**Background**

Harbour crews, fish farms and dam operators need to look at hulls, nets and intake screens without sending a diver. We want a compact, tethered inspection ROV that one person carries to the water and flies from a camera picture. Users service it themselves. We expect to build 40 a year.

**Goals**

- Work at 50 m in fresh or sea water of up to 20 °C; IP68.
- Go ahead and astern, turn on the spot, rise and dive, with 13 N from each propeller at 3,800 rpm.
- Look at least 75° up and 75° down while flying.
- Carry at least two lights that can be aimed by hand 25° either way.
- Float upright and close to neutral, and be retrimmed between fresh and sea water without opening a dry space.
- Stop its propellers within 1 s of losing commands, and warn of water among the electronics.
- Allow a leak check before each dive, and opening with hand tools.

**Constraints**

- Pass a hatch 350 mm wide and 300 mm high; at most 500 mm long with its own cables fitted and the tether off.
- At most 6.5 kg in air.
- Survive being hauled out by one tether attachment at 200 N, and a 500 mm drop onto a flat deck.
- Use our present surface unit and 60 m tether: 54 V at up to 7.5 A through two 1.5 mm² cores (1.4 Ω there and back), one RS-485 pair and one video pair. The vehicle is rated 48 V and 190 W.
- This is a mid-priced product; cost matters, but not above reliability.
- The maker is a small general workshop with machining, sheet work, welding, printing and electronics benches. Outside firms offer moulding, casting, cutting, coating and circuit boards.

## Design

## What 50 m and 190 W demand

Water presses with 1,000 × 9.81 × 50 = 0.49 MPa, so I use 0.5 MPa. At the 6.5 kg limit, the drop brings 6.5 × 9.81 × 0.5 = 32 J. At 190 W the tether carries 3.9 A and loses 5.5 V, which leaves 48.5 V.

## Choosing the layout

| Question | Chosen | Alternative | Why it loses |
|---|---|---|---|
| Propellers | two ahead, one vertical | a fourth, for sideways motion | 24 V × 2.2 A, through a 92 % converter, adds 57 W: 247 W in all |
| Electronics | inside two dry floats | in the camera housing | its acrylic and acetal walls would hold in the converter's 15 W of heat |
| Camera window | clear cylinder lying across the nose | dome facing ahead | near 85° of tilt the view meets the dome's rim |
| Shaft sealing | magnets through a closed wall | lip seal | ordinary lip seals suit about a tenth of this pressure, and they wear |
| Frame | two rings joined by rails | two side plates | stiffer in a drop, but each slanted tube needs its own bracket |

The rings are 160 mm outside, 142 inside and 10 thick. Floats above and skids below sit on radials 36° from upright. Buoyancy is thus high and ballast low.

The floats are 75 mm across and leave 74.9 mm between them. A straight 75 mm duct for the vertical propeller would touch them, so the duct tapers to 68 at its top.

## Thrusters without a moving seal

All three share one drive. A brushed 24 V motor drives an outer ring magnet. This turns an inner magnet through an acetal barrier cup, and the wet shaft carries a 60 mm propeller of 40 mm pitch. The side propellers are of opposite hand, so their torques cancel.

| Axis | Needed | Available |
|---|---|---|
| Propeller | 0.09 N m at 3,800 rpm | motor 0.09 rated, 0.15 peak; magnets slip at about 0.35 (estimate) |
| Camera tilt | 12 g × 9.81 × 39 mm = 0.005 N m, plus cable drag | servo 0.06 ÷ 2 = 0.03 N m |

The motor takes 53 W and gives 0.09 × 398 = 36 W, so 17 W is heat. Three lands in the aluminium pod, bored to 36.2 mm, take it from the can through heat paste. Paste all round would cut the barrier's seals off from the test port in the pod's cap. So a strip 10 mm wide stays dry on each land, in line with a 2 mm hole in the pod's web, and air passes through the 0.2 mm gap. The strip is 10 ÷ 114 = 9 % of the land and costs about 17 × 0.3 × 0.09 = 0.5 °C.

Thrust goes into the flanges of water-lubricated plain bushes: 13 N on about 60 mm² is 0.2 MPa. If the rear flange wears away, the shaft moves 1.3 mm and the magnet can still clears the barrier by 1.2.

## Tilting inside the pressure wall

A fixed axle stands on one camera cap. The carrier turns on it, with a servo whose 32-tooth wheel walks round a fixed 16-tooth pinion. Half a turn of the camera takes a quarter turn of the servo, and no shaft crosses the wall. Hard stops lie at 90° each way; the controller stays 5° inside them.

The acrylic tube is 100 mm outside. At its seal lands, bored to 92, the hoop stress is 2 × 0.5 × 50² ÷ (50² − 46²) = 6.5 MPa.

A leak probe hangs over the starboard cap's inner rim, 1 mm above the bottom of the tube. Glue doesn't hold on the cap's acetal, so the probe sticks to a printed arm, which one M3 screw holds to the cap's floor. There, with the vehicle level, 12.6 mm² × 80 mm = 1 ml of water reaches it; down in the cap's hollow it would stay dry up to 9 ml.

## Floats, skids and trim

Each float tube has a 2 mm wall, bored down to 1.7 at the seals: 0.5 × 37.5 ÷ 1.7 = 11 MPa. Even an endless 2 mm tube would buckle only at 2 × 69,000 ÷ 0.91 × (2 ÷ 75)³ = 2.9 MPa. The thinner cord groove at its mouth lies outside the O-rings and sees no pressure difference.

Each skid holds four 22 g trim weights on a nylon rod, which comes out with the skid's tail after one screw. Sea water adds 2.5 % to the lift, 132 g at 5.29 kg, or about seven weights at 19.1 g each in water. There is room for ten more in each skid.

The tether's bridle ends on two eyes in the rear ring. A 200 N pull on one, between rail screws 31.4 mm apart, gives at most 200 × 31.4 ÷ 4 = 1,570 N mm. The 12.5 × 10 mm section outboard of the hole then sees 7.5 MPa.

## Making forty a year

No piece justifies a mould; the commonest, the rod clip, needs 480 a year.

| Pieces | Material | Process and what it asks |
|---|---|---|
| Rings | acetal | routed from plate; flat profiles |
| Rails | acetal | sawn, milled, tapped |
| Legs, struts, skid noses and tails, domes, caps, barriers, guards, duct, reflectors, axle sleeve | acetal | turned; round forms, few milled cuts |
| Skid tubes | acetal | sawn from tube, milled and drilled |
| Tilt gears | acetal | hobbed |
| Camera brackets, heat sinks | 6063-T6 | sawn from stock, drilled |
| Lamp stalks | 316 | rod, hammered flat and threaded |
| Float tubes, posts, cable boss | 6061-T6 | welded; seal bores cut afterwards |
| Float tails, pod bodies, lamp bases | 6061-T6 | turned; they carry heat to the water |
| Collars | 6061-T6 | laser-cut flat |
| Trays; thruster strips | 1050-H14; 5052-H32 | laser and brake |
| Bells | PVC | turned |
| Rotor cups | free-cutting steel | turned; close the magnets' field in dry air |
| Wet shafts, thrust collars, hubs, magnet cans, tilt axle, ballast | 316 | turned |
| Trim weights | 316 | sawn from bar, drilled |
| Camera tube, lamp shells | acrylic | turned and polished |
| Propellers, clips, carrier, lamp seats, tray runners, probe arm | PA12 | printed |
| Control boards | FR4 | four layers, made outside |

Motors, magnets, bushes, servo, camera, LED modules, converter, connectors, O-rings and fasteners are bought.

## Power and cables

The tether enters the port float on six contacts, for its two power cores, RS-485 pair and video pair. A quarter-brick converter, 36 to 75 V in, makes 24 V at up to 300 W. Each float has the same control board on a tray. The tray leads heat into the float's aluminium tail.

A link cable feeds the starboard float through a 7.5 A fuse. The supply and motor sockets have different pitches, so their plugs cannot be swapped. The camera's cable, which also carries the signal of its housing's leak probe, enters the starboard float through a boss. The other outside cables end in keyed plugs at the tails, and those from the side thrusters, vertical thruster and lower lamps pass through guides in the rear ring.

## Building and opening it

1. Join the rings and rails, with the camera brackets under the front screws.
2. Lower in the vertical thruster on its strips.
3. Fit the floats before the skids: a straight key reaches each post's screw through the empty leg hole opposite.
4. Fit the skids, then the closed camera housing.
5. Hang the side thrusters on struts. Nuts against the clips take the thrust.
6. Fit the lamps, then the plugs.

For service, a tail comes out with its whole tray after its plugs and three screws. A nylon cord locks each dome. Test plugs on both floats, the camera housing, the three thruster pods and the three lamps take a vacuum pump; pods and lamps have no leak probe, so a leak that starts during a dive stays unnoticed there until the next check. Either they get probes too, or the buyer agrees to go without; that question is open. In each lamp a 1.2 mm hole leads from the plug past the LED module.

## Check against the brief

| Target | Verdict |
|---|---|
| 50 m, IP68 | to be tested; the stresses above are low |
| Ahead, astern, turn, rise, dive | two propellers ahead and one vertical; to be tested, with thrust measured both ways |
| 13 N at 3,800 rpm | to be tested; the motor has no continuous torque in reserve for bush friction and the magnet can's drag, which must be worked out and may call for a stronger motor |
| Water at 20 °C | to be tested; windings estimated near 90 °C |
| 48 V, 190 W | to be tested; 24 V × 7.3 A ÷ 0.92 = 190 W at full thrust leaves no margin, and short peaks draw more, about 6.5 A of the 7.5 A allowed; that is 24 × 11.2 ÷ 0.92 = 292 W, so the bridges' current limits must come down unless the buyer allows such peaks |
| Camera 75° each way | met: 85° |
| Two lights, 25° | met: 30° on the lower two; the top one is fixed |
| 350 × 300 mm hatch | met: 315 × 262 mm |
| 500 mm long | met: about 437 mm over the cable loops |
| 6.5 kg | estimated at 5.29 kg without cables; to be weighed |
| Upright, near neutral, retrimmed | to be tested in a tank; spare room for weights corrects only about 0.4 kg of excess lift, of which sea water takes 0.13, and removing all eight only 0.15 kg of excess weight; beyond that the floats' length must change |
| 200 N on one eye | to be tested; bending is low, but the eye lies 10 mm inside the screws, which adds twist and prying, both yet to be worked out |
| 500 mm drop | **missed**: estimated good for 55 to 120 mm |
| Stop within 1 s | set to 0.5 s; to be tested |
| Water warning | two probes in each float and one in the camera housing, which about 1 ml reaches when level; to be tested, also with a list to port; pods and lamps have none, which is still an open question |
| Leak check, hand tools | met: floats, camera housing, thruster pods and lamps each have a test port |
| Price | not costed |

The drop is the main weakness. At each leg hole only 5.5 × 8.7 mm of ring remains. Slim rings keep the frame open and light; before release, soft bumpers must go under both skids and pass the 500 mm drop. If they cannot within the hatch's height, the rings must be deeper as well.

The bumpers' stiffness and stroke have to be worked out, and tried in drops, within the 300 − 262 = 38 mm that the hatch leaves. The model still lacks the bumpers, and still has the slim rings.

The vehicle cannot move sideways.

design.py (build123d, millimetres) builds the pieces and their assembly, and ends with product, the parts list, where each made piece names the folder of its shop programs. Its other words: bodies: what moves as one, the first standing still; joins: how the copies of a body hold; joints: a tree, each at 0 in the pose drawn; holds_by: the pair that keeps a setting, or hand, or load; flexible: thin and springy; stops: copies that meet at the end of a range; couples: gears, screws, belts and cables; cables: drawn only; order: each copy with the way it comes from, and how far; show: about six seconds of the product at work; yearly: how many are made in a year; spec: the ratings, loads, sizes and flows of such a product; drives: what moves each axis; balances: it walks, flies, swims or balances. Part 1 of 4:

FILE: design.py
"""Compact inspection ROV: ring frame, tilting camera in a clear tube, three magnet-coupled thrusters, two dry floats."""
import math

from build123d import *


def sin(degrees):
    return math.sin(math.radians(degrees))


def cos(degrees):
    return math.cos(math.radians(degrees))


def tan(degrees):
    return math.tan(math.radians(degrees))


# ---------------------------------------------------------------- sizes
# Threads and seals
PITCH = {2: 0.4, 3: 0.5, 4: 0.7, 6: 1, 8: 1, 10: 1.5, 12: 1}
CLEAR = {2: 2.4, 3: 3.4, 4: 4.5, 6: 6.6}  # clearance holes
DRILL_POINT = 118
GROOVE = {1.5: (2, 1.2), 2: (2.5, 1.6), 3: (4, 2.45)}  # O-ring cord: groove width, depth from the bore
EDGE, LEAD_IN = 0.4, 0.8
NOTCH_D, NOTCH_H, NOTCH_DEPTH = 25, 1.5, 3  # pry notches for a 1.2 x 8 blade
PORT_THREAD, PORT_THREAD_L, PORT_D, PORT_L = 8, 10, 13.5, 12  # M8 x 1 cable penetrator
PORT_CUP_D, PORT_CUP_FLOOR, PORT_JACKET_END, PORT_WIRE_HOLE, PORT_SEAL_DEPTH = 10, 2.5, 3.5, 4.5, 1.15
LONG_THREAD_L, PORT_HOLE, PORT_NUT = 21, 8.1, (13, 4)  # the camera's penetrator stands in a plain hole, on a thin nut
TEST_HEAD_T, TEST_SEAT_D = 3.5, 14  # M8 x 1 plug of the vacuum test ports
SOCKET_THREAD, SOCKET_FLATS, SOCKET_HEX_L, BARREL_D, BARREL_L = 10, 16, 5, 12, 8  # M10 bulkhead socket
SLEEVE_NUT_D, SLEEVE_NUT_L, BOOT_D, PLUG_END, PLUG_JACKET_END = 15.5, 11, 10.5, 27, 20  # its plug, from the socket's seat
BIG_PORT_THREAD, BIG_PORT_FLATS, BIG_PORT_L = 12, 18, 6  # M12 x 1 connector and depth sensor
BUSH_BORE, BUSH_D, BUSH_L, BUSH_FLANGE_D, BUSH_FLANGE_T = 4.05, 5.5, 6, 9.5, 0.75  # of the camera's tilt; bore as pressed in
END_PLAY = 0.3
CONTACT_GRIP = 0.06  # a spring contact is so much narrower than its blade
CABLE_D, LAMP_CABLE_D = 8, 6

# Frame
RING_D, RING_BORE, RING_T = 160, 142, 10
RING_SEAT, RING_HEAD_SEAT = 79.5, 70.8  # flats under posts and legs, and under their screw heads
SCREW_CIRCLE_R, RAIL_SCREW_ANGLE = 75.5, 12
RAIL_SCREW_X, RAIL_SCREW_Z = SCREW_CIRCLE_R * cos(RAIL_SCREW_ANGLE), SCREW_CIRCLE_R * sin(RAIL_SCREW_ANGLE)
TOOL_HOLE_D, TOOL_HOLE_ANGLE = 4, 12
SUNK_HEAD_D = 7.5  # ISO 7046 M4
SPLAY = 36  # posts and legs, from upright
RAIL_L = 130
REAR_RING_Y = RING_T + RAIL_L
RING_MIDDLES = (RING_T / 2, REAR_RING_Y + RING_T / 2)
TETHER_EYE_R, TETHER_EYE_D, TETHER_HOLE_D, EYE_BLEND = 64, 18, 7, 3.5  # two eyes on the thrust line, for the tether's bridle
LAMP_POST_R, LAMP_POST_W, LAMP_POST_TOP, LAMP_POST_CORNER = 95.5, 15, 101.5, 2  # carries the top lamp
KEYWAY_W, KEYWAY_DEPTH, KEYWAY_FROM = 8, 1.5, 90  # keeps that lamp's stalk upright
GUIDE_X, GUIDE_Z, GUIDE_D, GUIDE_HOLE_D = 50.5, -30.5, 31, 24  # cable guides in the rear ring; a plug passes beside two cables
RAIL_X, RAIL_T, RAIL_H = 69.5, 16, 46
RAIL_WINDOW_L, RAIL_WINDOW_H, RAIL_WINDOW_R = 114, 18, 6
RAIL_THREADS, STRUT_THREAD = (9, 11), 12.5
STRUT_D, STRUT_L, STRUT_ANGLE, STRUT_YS = 9, 19, 30, (25, 102)
STRUT_SPIGOT_D, STRUT_SPIGOT_L, STRUT_SEAT_D, STRUT_SEAT_L = 6.5, 2, 6.4, 2.3  # pressed into the rail

# Skids
SKID_R, SKID_D, SKID_WALL, SKID_FRONT = 123, 30, 3, -56
PLUG_D, NOSE_PLUG_L, TAIL_PLUG_L, PLUG_SCREW_AT, SKID_OVERHANG = 23.7, 18, 13, 7, 21
SKID_L = RING_MIDDLES[1] + SKID_OVERHANG - SKID_FRONT
SKID_FLAT_R, SKID_FLAT = 14, (1.5, 31.5)
PIVOT_AT, BALLAST_SCREW_AT, BALLAST_THREAD = 12, 26, 6
LEG_HEAD_SEAT, ACCESS_D = 12.5, 8  # the legs' screws go in through the skid's underside
DRAIN_D, DRAINS_AT = 5, (130, 180)  # right through: water runs out below and air above
BALLAST_D, BALLAST_L, BALLAST_AT = 23, 23, 19
NOSE_BORE, NOSE_FLOOR, PEG_AT = 20, -7, -6  # the ballast's peg reaches into the nose
PEG_D = NOSE_BORE - (PLUG_D - BALLAST_D)
TRIM_D, TRIM_T, TRIM_WEIGHTS, TRIM_AT = 20, 10, 4, 56  # 22 g each; so many leave it about 1 N light in fresh water
TRIM_ROD_D, TRIM_ROD_L, TRIM_ROD_IN, TRIM_ROD_THREAD, TRIM_ROD_X = 6, 170, 10, 11.5, -2  # off centre, so that the weights pass the legs' screws
LEG_D = 16
LEG_L = SKID_R - SKID_D / 2 - RING_SEAT
AXIS_Z = SKID_R * cos(SPLAY) + SKID_D / 2

# Floats
FLOAT_R, FLOAT_D, FLOAT_FRONT = 127.5, 75, -52
FLOAT_L, FLOAT_WALL = 330, 2
TAIL_Y = FLOAT_FRONT + FLOAT_L
FLOAT_SEAL_BORE, FLOAT_SEAL_L, FLOAT_SPIGOT_D, FLOAT_SPIGOT_L, FLOAT_HOLLOW_D = 71.6, 20, 71.4, 18, 62
FLOAT_MOUTH_D, FLOAT_MOUTH_L, FLOAT_RAMP_R, TAIL_STEP_D, TAIL_STEP_L = 72.4, 6.4, 4, 72.2, 6  # the O-rings pass holes and cord groove unsqueezed
FLOAT_GROOVES = (9.5, 14.5)  # from the shoulder
DOME_FLOOR_D = 22
CORD_D, CORD_RING_D, CORD_AT, CORD_GROOVE_W, CORD_TAIL, CORD_ARC = 2.4, 70.9, 4.5, 2.5, 22, 325
CORD_TUBE_GROOVE_D, CORD_DOME_GROOVE_D = CORD_RING_D + CORD_GROOVE_W, CORD_RING_D - CORD_GROOVE_W
CORD_EXIT, CORD_SLOT_ANGLE, CORD_SLOT_L, CORD_SLOT_W = 59, 47, 23, 3  # angles from straight down, inboard
POST_D = 16
POST_L = FLOAT_R - FLOAT_D / 2 - RING_SEAT
BOSS_D, BOSS_FLATS, BOSS_HEX_L = 18, 16, 2.5
BOSS_L = 9  # leaves the weld a land of 4 under the hexagon; seal face and thread are cut after welding
BOSS_Y, BOSS_LEAN, BOSS_HOLE = -23, 15, 10  # its foot stands 10 clear of the post for the torch, and it leans aft for the cable
TAIL_T, TAIL_EDGE_R, TAIL_FLOOR, TAIL_HOLLOW_D = 3.5, 1, -6, 65
TAIL_SCREW_AT, TAIL_SCREW_ANGLES, TAIL_THREAD = 3.5, (12, 168, 270), 5.5  # uneven, so that the tray goes in upright only
TAIL_PORT_R, TAIL_PORT_STEP = 25, 52  # a deep socket fits on each fitting
TRAY_T, TRAY_W, TRAY_L, TRAY_TOP, TRAY_BEND_R = 2, 52, 222, -12, 2
TRAY_FLANGE_H, TRAY_FLANGE_W, TRAY_SCREW_H, TRAY_SCREW_Y = 15, 32, 10, 9.5
TRAY_WINDOW_AT, TRAY_WINDOW, TRAY_WINDOW_R = 182, (54, 30), 6  # lightens the nose, which carries no heat
RUNNER_D, RUNNER_BORE, RUNNER_T, RUNNER_AT, RUNNER_DRAIN = 70.4, 63, 4, 223, 4
SHELF_T, SHELF_FROM, SHELF_END, SHELF_W, PROBE_POST_W, PROBE_SIZE = 3, 211, 243, 33, 10, (12, 8, 2)
PROBE_CLEAR = 1  # a second leak probe hangs from the tray's flange, so far over the bottom of the tail's hollow
COMPASS_AT, COMPASS_SIZE, COMPASS_HOLES, COMPASS_BOSS_D, COMPASS_BOSS_H = 239, (20, 34), 26, 6, 4  # over 100 from any motor lead
BRICK_AT, BRICK_SIZE, BRICK_HOLES = 77, (57.9, 36.8, 12.7), (47.2, 26.2)  # quarter brick
CAPACITOR_D, CAPACITOR_L, CAPACITOR_AT = 10, 20, -13  # on the converter, across its inlet
HOLDER_AT, HOLDER_SIZE, HOLDER_EAR, HOLDER_EAR_T, HOLDER_LEAD_H = (25, -13), (18, 9, 12), 8, 2, 5  # holder of the link's fuse
FUSE_SIZE, FUSE_SUNK, FUSE_BLADE, FUSE_PITCH = (10.9, 3.8, 8.8), 3, (2.8, 0.8, 7.5), 8.1  # ISO 8820-3 mini blade fuse
BOARD_AT, BOARD_L, BOARD_W, BOARD_T, BOARD_CORNER_R = 166, 110, 50, 1.6, 3
BOARD_HOLES, BOARD_HOLE_D, STANDOFF_L, SOCKET_H = (100, 42), 3.2, 10, 7
BRIDGE_X, SINK_W, SINK_H, SINK_L, SINK_SCREW_Y, SINK_THREAD = -25, 15, 8, 44, 7, 5  # under the motor bridges
PAD_T = 2.5  # squeezed a fifth
SUPPLY_PITCH = 5  # JST NV, 10 A: it doesn't mate with the motors' JST VH
SOCKETS = {"supply": (-48, 0), "motor A": (-38, 15), "motor B": (-38, -15), "lamp A": (0, 20), "lamp B": (0, -20),
           "bus in": (18, 20), "bus out": (34, 20), "depth": (18, -20), "compass": (32, -20), "camera": (50, 6), "leak": (50, -8)}

# Thrusters; stations are measured from the front of the pod's body toward the propeller
POD_X, POD_Y, LIFT_Y, LIFT_Z = 121, 10, 62, -69.5
POD_D, POD_L = 45, 106
POD_BORE, POD_SPIGOT_D, POD_SPIGOT_L, POD_GROOVES = 41, 40.9, 10, (2.75, 7.25)
CAP_D, CAP_FACE, CAP_FLANGE_T, CAP_PORT_X = 41.8, -6.5, 3, -7
CAP_HOLLOW_D, CAP_FLOOR = 31, 2
CAP_TEST_X = 10  # vacuum test port, beside the cable's
COLLAR_D, COLLAR_BORE, COLLAR_T, LUG_R, LUG_HOLE, LUG_BLEND = 48.5, 42.2, 3, 3.4, 3.2, 4
ROD_R, ROD_ANGLES, ROD_L = 28, (0, 120, 240), 130
MOTOR_D, MOTOR_L, MOTOR_BOSS_D, MOTOR_BOSS_L, MOTOR_SCREW_R = 35.8, 57, 13, 4.5, 12.5  # 555 can
MOTOR_SHAFT_D, MOTOR_SHAFT_L = 3.175, 10.5
MOTOR_TAB_R, MOTOR_TAB_W, MOTOR_TAB_T, MOTOR_TAB_L = 11.8, 2.8, 0.5, 6  # DIN 46244 tabs
FLAG_SIZE, FLAG_BARREL_D, FLAG_BARREL_L, FLAG_GAP = (5, 3, 7.7), 2.6, 4.5, 0.3  # push-on receptacles on those tabs
SLACK_R, SLACK_BACK, SLACK_STATIONS = 8.7, -10.5, (7.7, 6.3)  # each core lies in a turn in the cap's hollow, 80 long
LAND_D, LAND_W, LAND_PITCH, LANDS = 36.2, 6, 21, 3  # they take the can's heat through heat paste
WEB_AT, WEB_T, WEB_HOLE = 68, 3, 13.03
BREATHER_R, BREATHER_D = 17, 2  # at the rounded edge of the motor's can; it lets the test vacuum through to the barrier
ROTOR_AT, ROTOR_HUB_D, ROTOR_BORE, ROTOR_D, ROTOR_DISC_T, ROTOR_RELIEF_D = 73, 10, 3.15, 35, 2, 30
KNURL_L, KNURL_TEETH, PULLER_R = 5, 16, 9  # the motor shaft's knurl; two M3 holes take a puller
ROTOR_FLOOR = WEB_AT + MOTOR_SHAFT_L
MAGNET_AT, MAGNET_L, OUTER_MAGNET, INNER_MAGNET, GLUE_GAP = 85, 10, (32, 26), (18, 10), 0.06
CAN_D, CAN_BORE, CAN_FLOOR_T, CAN_END = 20, 18.1, 0.8, 97  # shuts the wet magnet in
BARRIER_AT, BARRIER_D, BARRIER_BORE, BARRIER_END_T, FLANGE_T = 79.5, 25, 22, 2.2, 2  # its floor is 2.5 from the can
BARRIER_PULLER_R, BARRIER_PULLER_THREAD = 15, 7  # two blind M3 holes to draw it by
HUB_FLANGE_D, HUB_BORE = CAN_BORE - GLUE_GAP, 3.97
BELL_PILOT_AT, BELL_PILOT_D = 99, 21.9
BELL_AT = POD_L + FLANGE_T
REAR_COLLAR_AT = BELL_AT + FLANGE_T
FLARE_AT, FLARE_R, NECK_D = 114, 15, 23
NECK_END, NOSE_D, SPIDER_T, SPIDER_SCREW_R, SPIDER_THREAD = 143, 11, 6, 8.5, 7
FLUSH_D, FLUSH_AT = 3, 130
NOSE_END = NECK_END + SPIDER_T
# The bushes' flanges take the thrust: the collar's ahead and the magnet hub's astern, at 0.2 MPa and 1.6 m/s in water.
# Should the rear flange wear away, the collar lands on the bell's nose while the can is still 1.2 from the barrier.
WET_BUSH_BORE, WET_BUSH_D, WET_BUSH_L, WET_FLANGE_D, WET_FLANGE_T = 5.05, 7, 5, 11, 1  # ISO 3547; bore as pressed in
THRUST_D, THRUST_BORE, THRUST_T, THRUST_EDGE = 10.5, 4.03, 2, 0.2  # thrust collar
HUB_END = BELL_PILOT_AT - WET_FLANGE_T - END_PLAY
SHOULDER_AT = NOSE_END + WET_FLANGE_T + END_PLAY
PROP_AT = SHOULDER_AT + THRUST_T
PROP_END, PROP_D, PROP_PITCH, PROP_HUB_D, PROP_BORE, BLADES = 165, 60, 40, 13, 4.3, 3  # 13 N and 0.09 N m at 3800 rpm
BLADE_AT, BLADE_ROWS = 159, ((4.5, 9, 2.4), (10, 14, 2.2), (16, 20, 2), (22, 22, 1.7), (27, 17, 1.4), (30.2, 8, 1.2))  # radius, chord, thickness
PIN_D, PIN_L, PIN_GAP, PIN_SLOT_W, PIN_SLOT_DEPTH = 1.5, 8, 0.2, 1.8, 2.2  # the pin is clear of the collar and of the slot's floor, and takes torque only
PIN_AT = PROP_AT + PIN_GAP + PIN_D / 2
JOURNAL_D, SHAFT_D, SHAFT_END, SHAFT_THREAD_L, SHAFT_RELIEF_D, SHAFT_RELIEF_W = 5, 4, 172.5, 8.5, 3, 1.5
SPIDER_HUB_D, SPIDER_BORE, SPOKE_W, SPOKE_BLEND = 24, 11.1, 5, 3.5
GUARD_D, GUARD_BORE, GUARD_L, GUARD_EDGE_R = 73, 65, 22, 1.5
DUCT_AT, DUCT_L, DUCT_BOTTOM_D, DUCT_TOP_D = 133.5, 47, 75, 68
DUCT_BORE, DUCT_INLET_D = 63, 70
CLIP_SPAN, CLIP_W, CLIP_LOOP_D, CLIP_FOOT = 6.5, 8, 7, 5
CLIP_BORE, CLIP_SLIT = 2.97, 1  # reamed after printing; shutting the slit takes 0.1 to 0.3 off the bore

# Strips that carry the vertical thruster
STRIP_W, STRIP_T, STRIP_HALF, STRIP_BEND_R, STRIP_KNEE, STRIP_ANGLE = 12, 3, 75, 4, 46, 72
STRIP_CLIP_Z, STRIP_SPARE_Z = 22.5, 37.5
STRIP_X = ROD_R * sin(ROD_ANGLES[1]) + CLIP_SPAN
STRIP_SCREW_Z = math.sqrt(SCREW_CIRCLE_R**2 - STRIP_X**2)
STRIP_BACK = LIFT_Y + ROD_R * cos(ROD_ANGLES[1]) - CLIP_FOOT
STRIP_RISE = STRIP_BACK - STRIP_T - RING_T

# The foot of a strut, on the rail's bevel
STRUT_X = POD_X + (ROD_R + CLIP_SPAN) * cos(ROD_ANGLES[1]) - (CLIP_FOOT + STRUT_L) * cos(STRUT_ANGLE)
STRUT_Z = (ROD_R + CLIP_SPAN) * sin(ROD_ANGLES[1]) - (CLIP_FOOT + STRUT_L) * sin(STRUT_ANGLE)
RAIL_BEVEL_X = STRUT_X - (RAIL_H / 2 - STRUT_Z) * tan(STRUT_ANGLE)
RAIL_BEVEL_Z = STRUT_Z - (RAIL_X + RAIL_T - STRUT_X) / tan(STRUT_ANGLE)

# Camera housing
CAMERA_Y, TUBE_D, TUBE_BORE, TUBE_L = -38, 100, 90, 105
TUBE_SEAL_BORE, TUBE_SEAL_L, TUBE_LEAD_IN = 92, 13, 1.8  # bored and polished, clear of the cast bore's scatter
LID_SPIGOT_D, LID_SPIGOT_L, LID_GROOVES, LID_HOLLOW_D, LID_FLOOR = 91.7, 12.5, (3.5, 9), 81, -4.5
LID_RIM, LID_RIM_R, LID_T, LID_FLAT_D, LID_PORT_R, LID_THREAD = 5.5, 3, 10.5, 74, 30, 9
LID_NOTCH_ANGLES, LID_TEST_R = (115, 245), 28
DESICCANT_D, DESICCANT_T, DESICCANT_THREAD = 34, 4, 7
PROBE_ARM_SCREW, PROBE_ARM_POST_D, PROBE_ARM_W, PROBE_ARM_T, PROBE_ARM_R, PROBE_ARM_EDGE = (-14, 32), 7, 8, 2, 44, 36  # carries the leak probe
PROBE_ARM_AT = LID_SPIGOT_L + LID_FLOOR + END_PLAY  # from the cap's floor, just clear of its rim
BRACKET_BASE, BRACKET_ARM, BRACKET_T, BRACKET_L, BRACKET_SCREW_Y = 15, 20, 2, 44, 14
BRACKET_X = TUBE_L / 2 + LID_T

# Camera tilt
TILT, TILT_LIMIT = 50, 90  # the hard stops; the controller keeps 5 inside them
STOP_X, STOP_PIN_L, STOP_LEDGE_X = 9, 10, 7.5  # a pin in the axle meets a ledge in the carrier's window
MODULE, PINION_TEETH, WHEEL_TEETH, GEAR_W, BACKLASH = 0.5, 16, 32, 4, 0.06
GEAR_CENTRES = MODULE * (PINION_TEETH + WHEEL_TEETH) / 2
PINION_HUB_D, PINION_L, AXLE_PRESS_BORE = 6.5, 11, 3.97
CARRIER_W, CARRIER_H, CARRIER_FRONT, CARRIER_BACK, CARRIER_KEEL_W, CARRIER_HOLE_D = 44, 39, 4.5, -9.5, 18, 28
CARRIER_EAR_HOLES, CARRIER_EAR_HOLE_D, CARRIER_KEEL_R = (38, 28), 2, 15
CARRIER_END = CARRIER_W / 2 + BUSH_FLANGE_T + END_PLAY
AXLE_D, AXLE_SEAT, AXLE_THREAD, AXLE_THREAD_L, AXLE_RELIEF_D, AXLE_RELIEF_W = 4, 10, 3, 6, 2.3, 1.1
LID_FLOOR_X = TUBE_L / 2 + LID_FLOOR
SLEEVE_D, SLEEVE_BORE = 7, 4.1
SLEEVE_L = LID_FLOOR_X - CARRIER_END - PINION_L
AXLE_L = AXLE_SEAT + LID_FLOOR_X + CARRIER_END
SERVO_ANGLE, SERVO_EARS_X = 20, -12
SERVO_U, SERVO_N = GEAR_CENTRES * sin(SERVO_ANGLE), -GEAR_CENTRES * cos(SERVO_ANGLE)
SERVO_L, SERVO_W, SERVO_UP, SERVO_DOWN, SERVO_OFFSET = 22.8, 12.2, 6.8, 15.9, -5.3  # 13 g micro servo
SERVO_EARS_L, SERVO_EAR_T, SERVO_HOLES = 32.3, 2.5, (-19.2, 8.6)
SERVO_COLLAR_D, SERVO_COLLAR_H, SPLINE_D, SPLINE_H = 11.6, 4, 4.8, 3
SERVO_POST_L, SERVO_POST_H, SERVO_ROOM = 9, 14.5, 0.25
FORMING_PILOT, CARRIER_PILOT_L = 1.6, 14  # for thread-forming screws of 2 mm
WHEEL_AT, WHEEL_BORE = SERVO_UP + SERVO_COLLAR_H + 0.2, 4.72  # the spline cuts its own seat
CAMERA_BOARD, CAMERA_HOLES, CAMERA_BOARD_T, SPACER_L = 32, 28, 1.6, 8  # 32 mm board camera, M12 lens
LENS_REACH, LENS_EARS = 39, 21

# Lamps
LAMP_D, LAMP_BORE, LAMP_FRONT, LAMP_REAR, LAMP_WINDOW_T, LAMP_EDGE_R = 33, 27, 22, -8, 3.5, 1.5
LAMP_PLUG_D, LAMP_PLUG_END, LAMP_GROOVE_AT, LAMP_FLANGE_D, LAMP_FLANGE_T = 26.9, 8, 5.5, 32, 2
LAMP_MOUTH_D, LAMP_MOUTH_END, LAMP_RAMP, LAMP_STEP_D, LAMP_STEP_END = 27.8, 2.8, 1.2, 27.7, 2.5  # the O-ring passes the stalk's hole unsqueezed
LAMP_SOCKET_X, LAMP_SOCKET_D, LAMP_SOCKET_L, LAMP_WIRE_HOLE = -7.5, 8, 13, 4
LED_D, LED_T = 20, 1.6
LAMP_TEST_X, LAMP_TEST_Y, LAMP_VENT_Y, LAMP_VENT_D = 1.5, 8.4, 10.9, 1.2  # vacuum test port, and its vent past the LED module
REFLECTOR_D, REFLECTOR_MOUTH, REFLECTOR_FOOT_D, REFLECTOR_THROAT, REFLECTOR_RIM = 26.8, 23.8, 12, 8, 2
REFLECTOR_L = LAMP_FRONT - LAMP_WINDOW_T - LAMP_PLUG_END - LED_T - END_PLAY
STALK_D, STALK_REACH, STALK_TIP, STALK_FLAT_L, STALK_HOLE, STALK_HOLE_IN_SHELL = 4, 35, 5, 11, 3.2, 4.2
STALK_FLAT_T, STALK_FLAT_W, STALK_TAPER = 0.4 * STALK_D, 1.96 * STALK_D, 1.2 * STALK_D
STALK_ENGAGED, STALK_THREAD_L, LAMP_AIM = 7, 10, 30
SEAT_T, SEAT_W, SEAT_LUG_END, SEAT_END = 1.2, 9, 10, 18  # under each lower stalk
STALK_END = STALK_REACH - LAMP_STEP_D / 2 + STALK_ENGAGED
LOCK_X, LOCK_L = 9.5, 8  # set screw that locks the lamp on its stalk
WASHER_T, WAVE_GAP, M4_WASHER = 0.5, 0.6, (4.3, 9, 0.8)
DISC_D, DISC_BORE, DISC_T, DISC_FREE, DISC_GAP = 8, 3.2, 0.5, 0.7, 1.2  # two disc springs in the gap press with about 220 N

UP, DOWN = (Align.CENTER, Align.CENTER, Align.MIN), (Align.CENTER, Align.CENTER, Align.MAX)
SIDES = (-1, 1)  # starboard, port


# ---------------------------------------------------------------- features that many pieces share
def frame(origin, x, z):
    return Location(Plane(origin=origin, x_dir=x, z_dir=z))


def radial(radius, angle, z):
    """A place on a cylinder's skin, its z pointing outward."""
    return frame((radius * cos(angle), radius * sin(angle), z), (0, 0, 1), (cos(angle), sin(angle), 0))


def half_section(*corners):
    """The sketch of a turned piece, from (radius, z) corners."""
    with BuildSketch(Plane.XZ) as section:
        with BuildLine():
            Polyline(*corners, close=True)
        make_face()
    return section.sketch


def rim(piece, diameter, z):
    """The circular edge of that diameter at that height."""
    return [e for e in piece.edges().filter_by(GeomType.CIRCLE) if abs(2 * e.radius - diameter) < 1e-4 and abs(e.arc_center.Z - z) < 1e-4]


def groove(root_d, outer_d, middle, width):
    return half_section((root_d / 2, middle - width / 2), (outer_d / 2, middle - width / 2), (outer_d / 2, middle + width / 2), (root_d / 2, middle + width / 2))


def seal_groove(bore, cord, middle):
    width, depth = GROOVE[cord]
    return groove(bore - 2 * depth, bore, middle, width)


def notch_places(rim_d, angles):
    reach = (rim_d + NOTCH_D) / 2 - NOTCH_DEPTH
    return [(reach * cos(angle), reach * sin(angle)) for angle in angles]


def drilled_depth(thread, depth):
    return depth + 2 * PITCH[thread]


def blind_hole(d, depth, drill, drilled):
    """A tapped or reamed hole down -z, with its pilot and the drill's point."""
    point = drill / 2 / tan(DRILL_POINT / 2)
    with BuildPart() as hole:
        revolve(half_section((0, 1), (d / 2, 1), (d / 2, -depth), (drill / 2, -depth), (drill / 2, -drilled), (0, -drilled - point)), Axis.Z)
    return hole.part


def tapped_hole(thread, depth):
    return blind_hole(thread, depth, thread - PITCH[thread], drilled_depth(thread, depth))


def gear_outline(teeth):
    """Involute spur teeth of 20 degrees, one tooth on +x."""
    pitch_r = MODULE * teeth / 2
    base, tip, root = pitch_r * cos(20), pitch_r + MODULE, pitch_r - 1.25 * MODULE
    involute = lambda r: math.degrees(math.sqrt((r / base) ** 2 - 1) - math.acos(base / r))
    half = lambda r: 90 / teeth - math.degrees(BACKLASH / 2 / pitch_r) + involute(pitch_r) - involute(max(r, base))
    polar = lambda r, a: (r * cos(a), r * sin(a))
    radii = [root + (tip - root) * k / 5 for k in range(6)]
    with BuildSketch() as outline:
        with BuildLine():
            for k in range(teeth):
                a, following = 360 * k / teeth, 360 * (k + 1) / teeth
                Spline(*[polar(r, a - half(r)) for r in radii])
                ThreePointArc(polar(tip, a - half(tip)), polar(tip, a), polar(tip, a + half(tip)))
                Spline(*[polar(r, a + half(r)) for r in reversed(radii)])
                ThreePointArc(polar(root, a + half(root)), polar(root, (a + following) / 2), polar(root, following - half(root)))
        make_face()
    return outline.sketch


def bent_section(corners, inner_r, thickness):
    """The edge view of bent sheet, from the corners of its middle line."""
    with BuildSketch(Plane.XZ) as section:
        with BuildLine():
            FilletPolyline(*corners, radius=inner_r + thickness / 2)
        trace(line_width=thickness)
    return section.sketch


# ---------------------------------------------------------------- frame
RADIALS = (90 + SPLAY, 90 - SPLAY, 270 - SPLAY, 270 + SPLAY)
RAIL_HOLES = [(a * RAIL_SCREW_X, b * RAIL_SCREW_Z) for a in SIDES for b in SIDES]
STRIP_HOLES = [(a * STRIP_X, b * STRIP_SCREW_Z) for a in SIDES for b in SIDES]
TOOL_HOLES = [(a * SCREW_CIRCLE_R * sin(TOOL_HOLE_ANGLE), -SCREW_CIRCLE_R * cos(TOOL_HOLE_ANGLE)) for a in SIDES]
RING_RADIAL_HOLES = [radial(RING_SEAT, angle, RING_T / 2) for angle in RADIALS]


GUIDES = [(k * GUIDE_X, GUIDE_Z) for k in SIDES]
TETHER_EYES = [(k * TETHER_EYE_R, 0) for k in SIDES]
TOP_STALK_HOLE = Pos(0, LAMP_POST_R, RING_T - KEYWAY_DEPTH)


def ring_outline(rear=False):
    with BuildSketch() as opening:
        Circle(RING_BORE / 2)
        for angle in RADIALS[:2]:
            Rectangle(2 * RING_HEAD_SEAT, RING_D, rotation=angle, mode=Mode.INTERSECT)
        if rear:
            for centre, d in [(at, TETHER_EYE_D) for at in TETHER_EYES] + [(at, GUIDE_D) for at in GUIDES]:
                with Locations(centre):
                    Circle(d / 2, mode=Mode.SUBTRACT)
                fillet([v for v in opening.vertices() if abs(math.dist((v.X, v.Y), centre) - d / 2) < 1e-4 and math.hypot(v.X, v.Y) > RING_HEAD_SEAT], EYE_BLEND)
    with BuildSketch() as outline:
        Circle(RING_D / 2)
        for angle in RADIALS[:2]:
            Rectangle(2 * RING_SEAT, RING_D + 1, rotation=angle, mode=Mode.INTERSECT)
        if rear:
            RectangleRounded(LAMP_POST_W, LAMP_POST_TOP, LAMP_POST_CORNER, align=(Align.CENTER, Align.MIN))
            fillet([v for v in outline.vertices() if abs(abs(v.X) - LAMP_POST_W / 2) < 1e-4 and RING_BORE / 2 < v.Y < RING_D / 2], EYE_BLEND)
        add(opening.sketch, mode=Mode.SUBTRACT)
    return outline.sketch


def make_front_ring():
    with BuildPart() as ring:
        extrude(ring_outline(), RING_T)
        with Locations((0, 0, RING_T)):
            with Locations(*RAIL_HOLES):
                Hole(CLEAR[4] / 2)
            with Locations(*STRIP_HOLES):
                CounterSinkHole(CLEAR[4] / 2, SUNK_HEAD_D / 2, counter_sink_angle=90)
            with Locations(*TOOL_HOLES):
                Hole(TOOL_HOLE_D / 2)
        with Locations(*RING_RADIAL_HOLES):
            Hole(CLEAR[4] / 2, RING_T)
    return ring.part


def keyway():
    with BuildSketch() as outline:
        SlotCenterPoint((0, LAMP_POST_TOP), (0, KEYWAY_FROM), KEYWAY_W)
    return outline.sketch


def make_rear_ring():
    with BuildPart() as ring:
        extrude(ring_outline(rear=True), RING_T)
        with Locations(*GUIDES):
            Hole(GUIDE_HOLE_D / 2)
        with Locations(*RAIL_HOLES):
            Hole(CLEAR[4] / 2)
        with Locations(*TETHER_EYES):
            Hole(TETHER_HOLE_D / 2)
        with BuildSketch(Plane.XY.offset(RING_T)):
            add(keyway())
        extrude(amount=-KEYWAY_DEPTH, mode=Mode.SUBTRACT)
        with Locations(TOP_STALK_HOLE):
            Hole(3 / 2)  # M3 for the top lamp's stalk
        with Locations(*RING_RADIAL_HOLES):
            Hole(CLEAR[4] / 2, RING_T)
    return ring.part


RAIL_END_HOLES = [[frame((RAIL_SCREW_X, y, k * RAIL_SCREW_Z), (1, 0, 0), (0, way, 0)) for k in SIDES] for y, way in ((0, -1), (RAIL_L, 1))]
STRUT_FEET = [frame((STRUT_X, y - RING_T, k * STRUT_Z), (0, 1, 0), (cos(STRUT_ANGLE), 0, k * sin(STRUT_ANGLE))) for y in STRUT_YS for k in SIDES]


def make_side_rail():
    outer = RAIL_X + RAIL_T
    with BuildPart() as rail:
        with BuildSketch(Plane.XZ):
            Polygon((RAIL_X, -RAIL_H / 2), (RAIL_BEVEL_X, -RAIL_H / 2), (outer, -RAIL_BEVEL_Z), (outer, RAIL_BEVEL_Z),
                    (RAIL_BEVEL_X, RAIL_H / 2), (RAIL_X, RAIL_H / 2), align=None)
        extrude(amount=-RAIL_L)
        with BuildSketch(Plane.YZ.offset(RAIL_X)):
            with Locations((RAIL_L / 2, 0)):
                RectangleRounded(RAIL_WINDOW_L, RAIL_WINDOW_H, RAIL_WINDOW_R)
        extrude(amount=RAIL_T, mode=Mode.SUBTRACT)
        for places, depth in zip(RAIL_END_HOLES, RAIL_THREADS):
            with Locations(*places):
                add(tapped_hole(4, depth), mode=Mode.SUBTRACT)
        with Locations(*STRUT_FEET):
            add(tapped_hole(3, STRUT_THREAD), mode=Mode.SUBTRACT)
            Hole(STRUT_SEAT_D / 2, STRUT_SEAT_L)
    return rail.part


def spacer(d, bore, length):
    with BuildPart() as piece:
        Cylinder(d / 2, length, align=UP)
        chamfer(rim(piece, d, 0) + rim(piece, d, length), EDGE)
        Hole(bore / 2)
    return piece.part


def make_strut():
    with BuildPart() as strut:
        Cylinder(STRUT_D / 2, STRUT_L, align=UP)
        Cylinder(STRUT_SPIGOT_D / 2, STRUT_SPIGOT_L, align=DOWN)
        chamfer(rim(strut, STRUT_D, STRUT_L) + rim(strut, STRUT_SPIGOT_D, -STRUT_SPIGOT_L), EDGE)
        Hole(CLEAR[3] / 2)
    return strut.part


def make_rod_clip():
    """A P-shaped clip: the screw draws its ears solid on each other, which pinches the tie rod. A nut beside it takes the thrust."""
    with BuildPart() as clip:
        with BuildSketch(Plane.XZ):
            with Locations((CLIP_SPAN, 0)):
                Circle(CLIP_W / 2)
            Rectangle(CLIP_SPAN, CLIP_W, align=(Align.MIN, Align.CENTER))
        extrude(amount=CLIP_FOOT)
        Cylinder(CLIP_LOOP_D / 2, CLIP_W)
        Hole(CLIP_BORE / 2)
        with BuildSketch():
            with BuildLine():
                Polyline((0, 0), (CLIP_LOOP_D / 2, -CLIP_FOOT / 2), (CLIP_SPAN + CLIP_W, -CLIP_FOOT / 2))
                offset(amount=CLIP_SLIT / 2)
            make_face()
        extrude(amount=CLIP_W, both=True, mode=Mode.SUBTRACT)
        with Locations(frame((CLIP_SPAN, 0, 0), (1, 0, 0), (0, 1, 0))):
            Hole(CLEAR[3] / 2)
    return clip.part


STRIP_RUN = STRIP_RISE / tan(STRIP_ANGLE)


def make_strip():
    low, high = STRIP_T / 2, STRIP_T / 2 + STRIP_RISE
    half = [(STRIP_KNEE, low), (STRIP_KNEE + STRIP_RUN, high), (STRIP_HALF, high)]
    with BuildPart() as strip:
        extrude(bent_section([(-x, z) for x, z in reversed(half)] + half, STRIP_BEND_R, STRIP_T), STRIP_W / 2, both=True)
        for x, d in ((STRIP_SCREW_Z, CLEAR[4]), (STRIP_SPARE_Z, CLEAR[3]), (STRIP_CLIP_Z, 3)):
            with Locations((-x, 0), (x, 0)):
                Hole(d / 2)
    return strip.part


def coped_post(d, length, cope_d, bore, lean=0):
    """A round post whose top fits a tube that lies along y, or falls toward +y by the lean."""
    with BuildPart() as post:
        Cylinder(d / 2, length + d / 2, align=UP)
        if not lean:
            chamfer(rim(post, d, 0), EDGE)
        with Locations(Pos(0, 0, length) * Rot(-lean, 0, 0) * Pos(0, 0, cope_d / 2)):
            Cylinder(cope_d / 2, 2 * d, rotation=(90, 0, 0), mode=Mode.SUBTRACT)
        Hole(bore / 2)
    return post.part


# ---------------------------------------------------------------- skids
def make_leg():
    return coped_post(LEG_D, LEG_L, SKID_D, CLEAR[4])


LEGS_AT = [y - SKID_FRONT for y in RING_MIDDLES]
LEG_HEAD_SEATS = [frame((LEG_HEAD_SEAT, 0, z), (0, 0, 1), (-1, 0, 0)) for z in LEGS_AT]
SKID_SCREWS_AT = (PIVOT_AT, BALLAST_SCREW_AT, SKID_L - PLUG_SCREW_AT)


def make_skid_tube():
    with BuildPart() as tube:
        Cylinder(SKID_D / 2, SKID_L, align=UP)
        Hole(SKID_D / 2 - SKID_WALL)
        with Locations((SKID_FLAT_R, 0, SKID_FLAT[0])):  # seat of the lamp's stalk
            Box(SKID_WALL, SKID_D, SKID_FLAT[1] - SKID_FLAT[0], align=(Align.MIN, Align.CENTER, Align.MIN), mode=Mode.SUBTRACT)
        for stations, d, angle in ((SKID_SCREWS_AT, CLEAR[3], 0), (LEGS_AT, CLEAR[4], 0), (DRAINS_AT, DRAIN_D, 0), (DRAINS_AT, DRAIN_D, 180)):
            with Locations(*[radial(SKID_D / 2, angle, z) for z in stations]):
                Hole(d / 2, 2 * SKID_WALL)
        with Locations(*LEG_HEAD_SEATS):
            Cylinder(ACCESS_D / 2, SKID_D, align=UP, mode=Mode.SUBTRACT)
    return tube.part


NOSE_HOLE, SKID_TAIL_HOLE = [radial(PLUG_D / 2, 0, z) for z in (PIVOT_AT, PLUG_SCREW_AT)]
TRIM_ROD_HOLE = Pos(TRIM_ROD_X, 0, TAIL_PLUG_L)


def skid_plug(length):
    with BuildPart() as plug:
        with BuildSketch(Plane.XZ):
            Circle(SKID_D / 2)
            Rectangle(SKID_D, SKID_D, align=(Align.MIN, Align.MAX), mode=Mode.INTERSECT)
            Rectangle(PLUG_D / 2, length, align=(Align.MIN, Align.MIN))
        revolve(axis=Axis.Z)
        chamfer(rim(plug, PLUG_D, length), LEAD_IN)
    return plug.part


def make_skid_nose():
    with BuildPart() as nose:
        add(skid_plug(NOSE_PLUG_L))
        with Locations((0, 0, NOSE_FLOOR)):
            Cylinder(NOSE_BORE / 2, NOSE_PLUG_L - NOSE_FLOOR, align=UP, mode=Mode.SUBTRACT)
        with Locations(NOSE_HOLE):
            Hole(CLEAR[3] / 2, PLUG_D / 4)
    return nose.part


def make_skid_tail():
    """Comes out after one screw, with the rod that carries the trim weights."""
    with BuildPart() as tail:
        add(skid_plug(TAIL_PLUG_L))
        with Locations(SKID_TAIL_HOLE):
            add(tapped_hole(3, BALLAST_THREAD), mode=Mode.SUBTRACT)
        with Locations(TRIM_ROD_HOLE):
            add(tapped_hole(TRIM_ROD_D, TRIM_ROD_THREAD), mode=Mode.SUBTRACT)
    return tail.part


def make_trim_weight():
    return annulus(CLEAR[TRIM_ROD_D], TRIM_D, TRIM_T)


BALLAST_HOLES = [radial(PEG_D / 2, 0, PIVOT_AT), radial(BALLAST_D / 2, 0, BALLAST_SCREW_AT)]


def make_ballast():
    """Also the nut of the two screws at the lamp's seat."""
    end = BALLAST_AT + BALLAST_L
    with BuildPart() as rod:
        revolve(half_section((0, PEG_AT), (PEG_D / 2, PEG_AT), (PEG_D / 2, BALLAST_AT), (BALLAST_D / 2, BALLAST_AT), (BALLAST_D / 2, end), (0, end)), Axis.Z)
        chamfer(rim(rod, PEG_D, PEG_AT), LEAD_IN)
        with Locations(*BALLAST_HOLES):
            add(tapped_hole(3, BALLAST_THREAD), mode=Mode.SUBTRACT)
    return rod.part


# ---------------------------------------------------------------- floats
def float_holes(side):
    """For the tail's screws, and to starboard for the camera's cable."""
    holes = [(radial(FLOAT_D / 2, angle, FLOAT_L - TAIL_SCREW_AT), CLEAR[3]) for angle in TAIL_SCREW_ANGLES]
    return holes + [(radial(FLOAT_D / 2, -SPLAY - 90, BOSS_Y - FLOAT_FRONT), BOSS_HOLE)] * (side < 0)


def float_tube(side):
    """z runs aft and y up; the inboard side is toward side * x."""
    bore, outer = FLOAT_D / 2 - FLOAT_WALL, FLOAT_D / 2
    with BuildPart() as tube:
        with BuildSketch(Plane.XZ):
            with Locations((bore, 0)):
                Rectangle(FLOAT_WALL, FLOAT_L, align=Align.MIN)
            with Locations((0, 0), (0, FLOAT_L)):
                Rectangle(FLOAT_SEAL_BORE, 2 * FLOAT_SEAL_L, mode=Mode.SUBTRACT)
                RectangleRounded(FLOAT_MOUTH_D, 2 * (FLOAT_MOUTH_L + FLOAT_RAMP_R), FLOAT_RAMP_R, mode=Mode.SUBTRACT)
        revolve(axis=Axis.Z)
        chamfer(rim(tube, FLOAT_MOUTH_D, 0) + rim(tube, FLOAT_MOUTH_D, FLOAT_L), EDGE)
        revolve(groove(2 * bore, CORD_TUBE_GROOVE_D, CORD_AT, CORD_GROOVE_W), Axis.Z, mode=Mode.SUBTRACT)
        with BuildSketch(Plane(radial(outer, side * CORD_SLOT_ANGLE - 90, CORD_AT))):  # the lock cord is fed in here
            SlotOverall(CORD_SLOT_L, CORD_SLOT_W, rotation=90)
        extrude(amount=-3 * FLOAT_WALL, mode=Mode.SUBTRACT)
        for place, d in float_holes(side):
            with Locations(place):
                Hole(d / 2, 2 * FLOAT_WALL)
    return tube.part


def make_starboard_float_tube():
    return float_tube(-1)


def make_port_float_tube():
    return float_tube(1)


def make_float_post():
    return coped_post(POST_D, POST_L, FLOAT_D, 4)


def make_cable_boss():
    with BuildPart() as boss:
        add(coped_post(BOSS_D, BOSS_L, FLOAT_D, PORT_THREAD, BOSS_LEAN))
        with BuildSketch():
            Circle(BOSS_D)
            RegularPolygon(BOSS_FLATS / 2, 6, major_radius=False, mode=Mode.SUBTRACT)
        extrude(amount=BOSS_HEX_L, mode=Mode.SUBTRACT)
    return boss.part


DOME_FLOOR = -math.sqrt(FLOAT_HOLLOW_D**2 - DOME_FLOOR_D**2) / 2
FLOAT_NOTCHES = notch_places(FLOAT_D, (90, 270))


def make_float_dome():
    with BuildPart() as dome:
        with BuildSketch(Plane.XZ):
            Circle(FLOAT_D / 2)
            Rectangle(FLOAT_D, FLOAT_D, align=(Align.MIN, Align.MAX), mode=Mode.INTERSECT)
            Rectangle(FLOAT_SPIGOT_D / 2, FLOAT_SPIGOT_L, align=(Align.MIN, Align.MIN))
        revolve(axis=Axis.Z)
        chamfer(rim(dome, FLOAT_SPIGOT_D, FLOAT_SPIGOT_L), LEAD_IN)
        with BuildSketch(Plane.XZ):  # hollow
            Circle(FLOAT_HOLLOW_D / 2)
            Rectangle(FLOAT_HOLLOW_D, -DOME_FLOOR, align=(Align.MIN, Align.MAX), mode=Mode.INTERSECT)
            Rectangle(FLOAT_HOLLOW_D / 2, FLOAT_SPIGOT_L, align=(Align.MIN, Align.MIN))
        revolve(axis=Axis.Z, mode=Mode.SUBTRACT)
        revolve(groove(CORD_DOME_GROOVE_D, FLOAT_D, CORD_AT, CORD_GROOVE_W), Axis.Z, mode=Mode.SUBTRACT)
        for z in FLOAT_GROOVES:
            revolve(seal_groove(FLOAT_SEAL_BORE, 2, z), Axis.Z, mode=Mode.SUBTRACT)
        with Locations(*FLOAT_NOTCHES):
            Cylinder(NOTCH_D / 2, NOTCH_H, align=DOWN, mode=Mode.SUBTRACT)
    return dome.part


TAIL_PORTS = [(TAIL_PORT_R * sin(k * TAIL_PORT_STEP), TAIL_PORT_R * cos(k * TAIL_PORT_STEP)) for k in (-2, -1, 1, 2)]
TAIL_TEST_PORT, TAIL_BIG_PORT, TAIL_NOTCHES = (0, TAIL_PORT_R), (0, 0), notch_places(FLOAT_D, (135, 315))
TAIL_SIDE_HOLES = [radial(TAIL_STEP_D / 2, angle, -TAIL_SCREW_AT) for angle in TAIL_SCREW_ANGLES]
TAIL_TRAY_HOLES = [frame((k * TRAY_SCREW_Y, TRAY_TOP - TRAY_SCREW_H, TAIL_FLOOR), (1, 0, 0), (0, 0, -1)) for k in SIDES]


def make_float_tail():
    """Carries the tray and all its sockets, and gives the tray's heat to the water."""
    step, spigot, hollow = TAIL_STEP_D / 2, FLOAT_SPIGOT_D / 2, TAIL_HOLLOW_D / 2
    with BuildPart() as tail:
        revolve(half_section((0, TAIL_T), (FLOAT_D / 2, TAIL_T), (FLOAT_D / 2, 0), (step, 0), (step, -TAIL_STEP_L), (spigot, -TAIL_STEP_L - LEAD_IN),
                             (spigot, -FLOAT_SPIGOT_L), (hollow, -FLOAT_SPIGOT_L), (hollow, TAIL_FLOOR), (0, TAIL_FLOOR)), Axis.Z)
        fillet(rim(tail, FLOAT_D, TAIL_T), TAIL_EDGE_R)
        chamfer(rim(tail, FLOAT_SPIGOT_D, -FLOAT_SPIGOT_L), LEAD_IN)
        for z in FLOAT_GROOVES:
            revolve(seal_groove(FLOAT_SEAL_BORE, 2, -z), Axis.Z, mode=Mode.SUBTRACT)
        with Locations(*TAIL_NOTCHES):
            Cylinder(NOTCH_D / 2, NOTCH_H, align=UP, mode=Mode.SUBTRACT)
        with Locations(*TAIL_PORTS):
            Hole(SOCKET_THREAD / 2)
        with Locations(TAIL_TEST_PORT):
            Hole(PORT_THREAD / 2)
        with Locations(TAIL_BIG_PORT):
            Hole(BIG_PORT_THREAD / 2)
        with Locations(*TAIL_SIDE_HOLES, *TAIL_TRAY_HOLES):
            add(tapped_hole(3, TAIL_THREAD), mode=Mode.SUBTRACT)
    return tail.part


def grid(middle, pitches):
    return [(middle + a * pitches[0] / 2, b * pitches[1] / 2) for a in SIDES for b in SIDES]


HOLDER_HOLE_Y = (HOLDER_SIZE[1] + HOLDER_EAR) / 2
TRAY_HOLES = [*grid(BRICK_AT, BRICK_HOLES), *grid(BOARD_AT, BOARD_HOLES), *[(BOARD_AT + BRIDGE_X, k * SINK_SCREW_Y) for k in SIDES],
              (HOLDER_AT[0], -HOLDER_AT[1] - HOLDER_HOLE_Y)]

def make_tray():
    """x runs forward from the tail; the parts sit on the face z = 0, and the flange is bent away from them."""
    mid, knee = TRAY_T / 2, TRAY_T + TRAY_BEND_R
    with BuildPart() as tray:
        extrude(bent_section([(mid, TRAY_FLANGE_H), (mid, mid), (TRAY_L, mid)], TRAY_BEND_R, TRAY_T), TRAY_W / 2, both=True)
        for k in SIDES:
            with BuildSketch(Plane.YZ):  # the flange tapers to fit the tail's hollow
                Polygon((k * TRAY_W / 2, knee), (k * TRAY_W / 2, TRAY_FLANGE_H), (k * TRAY_FLANGE_W / 2, TRAY_FLANGE_H), align=None)
            extrude(amount=TRAY_T, dir=(1, 0, 0), mode=Mode.SUBTRACT)
        with BuildSketch():
            with Locations((TRAY_WINDOW_AT, 0)):
                RectangleRounded(*TRAY_WINDOW, TRAY_WINDOW_R)
        extrude(amount=TRAY_T, mode=Mode.SUBTRACT)
        with Locations(*TRAY_HOLES):
            Hole(CLEAR[3] / 2)
        with Locations(*[frame((TRAY_T, k * TRAY_SCREW_Y, TRAY_SCREW_H), (0, 1, 0), (1, 0, 0)) for k in SIDES]):
            Hole(CLEAR[3] / 2, TRAY_T)
    return tray.part


RUNNER_HOLES = grid(BOARD_AT, BOARD_HOLES)[2:]
COMPASS_BOSSES = [(COMPASS_AT, k * COMPASS_HOLES / 2, -TRAY_T) for k in SIDES]


def make_tray_runner():
    """The nylon ring on which the tray's nose rides, clear of the seal bore. z = 0 is the tray's upper face."""
    across = Plane((RUNNER_AT, 0, -TRAY_TOP), (0, 1, 0), (1, 0, 0))
    with BuildPart() as runner:
        with BuildSketch(across):
            Circle(RUNNER_D / 2)
        extrude(amount=RUNNER_T)
        chamfer(runner.edges().filter_by(GeomType.CIRCLE), LEAD_IN)
        with BuildSketch(across):
            Circle(RUNNER_BORE / 2)
            with Locations((0, TRAY_TOP - TRAY_T)):  # a bar under the tray, and a post for the leak probe
                Rectangle(RUNNER_D, SHELF_T, align=(Align.CENTER, Align.MAX), mode=Mode.SUBTRACT)
                Rectangle(PROBE_POST_W, RUNNER_D, align=(Align.CENTER, Align.MAX), mode=Mode.SUBTRACT)
            with Locations((0, -RUNNER_D / 2)):
                Circle(RUNNER_DRAIN / 2)
        extrude(amount=RUNNER_T, mode=Mode.SUBTRACT)
        for start, end, width in ((SHELF_FROM, RUNNER_AT, TRAY_W), (RUNNER_AT, SHELF_END, SHELF_W)):
            with Locations((start, 0, -TRAY_T)):
                Box(end - start, width, SHELF_T, align=(Align.MIN, Align.CENTER, Align.MAX))
        with Locations(*COMPASS_BOSSES):
            Cylinder(COMPASS_BOSS_D / 2, COMPASS_BOSS_H, align=UP)
            Hole(FORMING_PILOT / 2)
        with Locations(*RUNNER_HOLES):
            Hole(CLEAR[3] / 2)
    return runner.part


SINK_HOLES = [Pos(0, k * SINK_SCREW_Y, 0) * Rot(180, 0, 0) for k in SIDES]


def make_heat_sink():
    """Leads the motor bridges' heat from the board's underside into the tray."""
    with BuildPart() as sink:
        Box(SINK_W, SINK_L, SINK_H, align=UP)
        with Locations(*SINK_HOLES):
            add(tapped_hole(3, SINK_THREAD), mode=Mode.SUBTRACT)
    return sink.part


def make_control_board():
    with BuildPart() as board:
        with BuildSketch():
            RectangleRounded(BOARD_L, BOARD_W, BOARD_CORNER_R)
        extrude(amount=BOARD_T)
        with Locations(*grid(0, BOARD_HOLES)):
            Hole(BOARD_HOLE_D / 2)
    return board.part


# ---------------------------------------------------------------- thrusters
POD_MOTOR_HOLES = [Pos(0, k * MOTOR_SCREW_R, WEB_AT + WEB_T) for k in SIDES]
LANDS_AT = [WEB_AT - LAND_W - n * LAND_PITCH for n in reversed(range(LANDS))]


def make_pod_body():
    outer, bore, lead, ramp = POD_D / 2, POD_BORE / 2, 1.2, 1.2 * tan(20)
    with BuildPart() as body:
        revolve(half_section((outer, 0), (outer, POD_L), (bore + ramp, POD_L), (bore, POD_L - lead), (bore, WEB_AT + WEB_T), (WEB_HOLE / 2, WEB_AT + WEB_T),
                             (WEB_HOLE / 2, WEB_AT), (bore, WEB_AT), (bore, lead), (bore + ramp, 0)), Axis.Z)
        for z in LANDS_AT:  # round the motor's can
            revolve(groove(LAND_D, POD_BORE, z + LAND_W / 2, LAND_W), Axis.Z)
        chamfer(rim(body, LAND_D, LANDS_AT[0]), LEAD_IN)
        with Locations(*POD_MOTOR_HOLES):
            Hole(CLEAR[3] / 2, WEB_T)
        with Locations((BREATHER_R, 0, WEB_AT + WEB_T)):
            Hole(BREATHER_D / 2, WEB_T)
    return body.part


def make_pod_cap():
    spigot, hollow = POD_SPIGOT_D / 2, CAP_HOLLOW_D / 2
    with BuildPart() as cap:
        revolve(half_section((0, CAP_FACE), (CAP_D / 2, CAP_FACE), (CAP_D / 2, -CAP_FLANGE_T), (POD_D / 2, -CAP_FLANGE_T), (POD_D / 2, 0), (spigot, 0),
                             (spigot, POD_SPIGOT_L), (hollow, POD_SPIGOT_L), (hollow, CAP_FLOOR), (0, CAP_FLOOR)), Axis.Z)
        chamfer(rim(cap, CAP_D, CAP_FACE) + rim(cap, POD_SPIGOT_D, POD_SPIGOT_L), EDGE)
        for z in POD_GROOVES:
            revolve(seal_groove(POD_BORE, 2, z), Axis.Z, mode=Mode.SUBTRACT)
        with Locations((CAP_PORT_X, 0), (CAP_TEST_X, 0)):
            Hole(PORT_THREAD / 2)
    return cap.part


def make_collar():
    with BuildPart() as collar:
        with BuildSketch() as outline:
            Circle(COLLAR_D / 2)
            for angle in ROD_ANGLES:
                with Locations((ROD_R * cos(angle), ROD_R * sin(angle))):
                    Circle(LUG_R)
                    Rectangle(ROD_R, 2 * LUG_R, rotation=angle, align=(Align.MAX, Align.CENTER))
            corners = [v for v in outline.vertices() if abs(math.hypot(v.X, v.Y) - COLLAR_D / 2) < 1e-4]
            fillet(corners, LUG_BLEND)
        extrude(amount=COLLAR_T)
        Hole(COLLAR_BORE / 2)
        with PolarLocations(ROD_R, len(ROD_ANGLES)):
            Hole(LUG_HOLE / 2)
    return collar.part


PULLER_HOLES = [Pos(k * PULLER_R, 0, ROTOR_FLOOR) for k in SIDES]


def make_rotor_cup():
    """Steel cup on the motor's shaft; it closes the outer magnet's field."""
    seat, disc, end = (OUTER_MAGNET[0] + GLUE_GAP) / 2, ROTOR_FLOOR - ROTOR_DISC_T, MAGNET_AT + MAGNET_L
    with BuildPart() as cup:
        revolve(half_section((ROTOR_BORE / 2, ROTOR_AT), (ROTOR_HUB_D / 2, ROTOR_AT), (ROTOR_HUB_D / 2, disc), (ROTOR_D / 2, disc), (ROTOR_D / 2, end), (seat, end),
                             (seat, MAGNET_AT), (ROTOR_RELIEF_D / 2, MAGNET_AT), (ROTOR_RELIEF_D / 2, ROTOR_FLOOR), (ROTOR_BORE / 2, ROTOR_FLOOR)), Axis.Z)
        chamfer(rim(cup, ROTOR_HUB_D, ROTOR_AT) + rim(cup, ROTOR_D, disc) + rim(cup, 2 * seat, end) + rim(cup, ROTOR_BORE, ROTOR_AT), EDGE)
        with Locations(*PULLER_HOLES):
            Hole(3 / 2, ROTOR_DISC_T)
    return cup.part


BARRIER_PULLER_HOLES = [Pos(0, k * BARRIER_PULLER_R, BELL_AT) for k in SIDES]


def make_barrier_cup():
    """The wall between the dry motor and the wet shaft; the two magnets turn on either side of it."""
    spigot, front, floor = POD_SPIGOT_D / 2, POD_L - POD_SPIGOT_L, BARRIER_AT + BARRIER_END_T
    with BuildPart() as cup:
        revolve(half_section((0, BARRIER_AT), (BARRIER_D / 2, BARRIER_AT), (BARRIER_D / 2, front), (spigot, front), (spigot, POD_L), (POD_D / 2, POD_L),
                             (POD_D / 2, BELL_AT), (BARRIER_BORE / 2, BELL_AT), (BARRIER_BORE / 2, floor), (0, floor)), Axis.Z)
        chamfer(rim(cup, BARRIER_D, BARRIER_AT) + rim(cup, POD_SPIGOT_D, front) + rim(cup, BARRIER_BORE, BELL_AT), EDGE)
        for z in POD_GROOVES:
            revolve(seal_groove(POD_BORE, 2, POD_L - z), Axis.Z, mode=Mode.SUBTRACT)
        with Locations(*BARRIER_PULLER_HOLES):
            add(tapped_hole(3, BARRIER_PULLER_THREAD), mode=Mode.SUBTRACT)
    return cup.part


SPIDER_HOLES = [(SPIDER_SCREW_R * cos(angle), SPIDER_SCREW_R * sin(angle)) for angle in ROD_ANGLES]
FLARE_END = FLARE_AT + math.sqrt(FLARE_R**2 - (FLARE_R - (CAP_D - NECK_D) / 2) ** 2)
FLUSH_HOLE = radial(NECK_D / 2, 0, FLUSH_AT)


def make_bell():
    pilot, bore = BELL_PILOT_D / 2, WET_BUSH_D / 2
    with BuildPart() as bell:
        with BuildSketch(Plane.XZ):
            with BuildLine():
                Polyline((NECK_D / 2, FLARE_END), (NECK_D / 2, NECK_END), (NOSE_D / 2, NECK_END), (NOSE_D / 2, NOSE_END), (bore, NOSE_END), (bore, BELL_PILOT_AT),
                         (pilot, BELL_PILOT_AT), (pilot, BELL_AT), (POD_D / 2, BELL_AT), (POD_D / 2, REAR_COLLAR_AT), (CAP_D / 2, REAR_COLLAR_AT), (CAP_D / 2, FLARE_AT))
                RadiusArc((CAP_D / 2, FLARE_AT), (NECK_D / 2, FLARE_END), FLARE_R)
            make_face()
        revolve(axis=Axis.Z)
        chamfer(rim(bell, BELL_PILOT_D, BELL_PILOT_AT) + rim(bell, NOSE_D, NOSE_END) + rim(bell, WET_BUSH_D, NOSE_END) + rim(bell, WET_BUSH_D, BELL_PILOT_AT), EDGE)
        with Locations(*[(x, y, NECK_END) for x, y in SPIDER_HOLES]):
            add(tapped_hole(3, SPIDER_THREAD), mode=Mode.SUBTRACT)
        with Locations(FLUSH_HOLE):  # lets water to the bushes
            Hole(FLUSH_D / 2, NECK_D / 2)
    return bell.part


def make_magnet_hub():
    seat, end = (INNER_MAGNET[1] - GLUE_GAP) / 2, MAGNET_AT + MAGNET_L
    with BuildPart() as hub:
        revolve(half_section((HUB_BORE / 2, MAGNET_AT), (seat, MAGNET_AT), (seat, end), (HUB_FLANGE_D / 2, end), (HUB_FLANGE_D / 2, HUB_END), (HUB_BORE / 2, HUB_END)), Axis.Z)
        chamfer(rim(hub, 2 * seat, MAGNET_AT), EDGE)
    return hub.part


def make_magnet_can():
    """Filled with epoxy and pushed over the wet magnet and the hub's flange."""
    front = MAGNET_AT - CAN_FLOOR_T
    with BuildPart() as can:
        revolve(half_section((0, front), (CAN_D / 2, front), (CAN_D / 2, CAN_END), (CAN_BORE / 2, CAN_END), (CAN_BORE / 2, MAGNET_AT), (0, MAGNET_AT)), Axis.Z)
        chamfer(rim(can, CAN_D, front) + rim(can, CAN_BORE, CAN_END), EDGE)
    return can.part
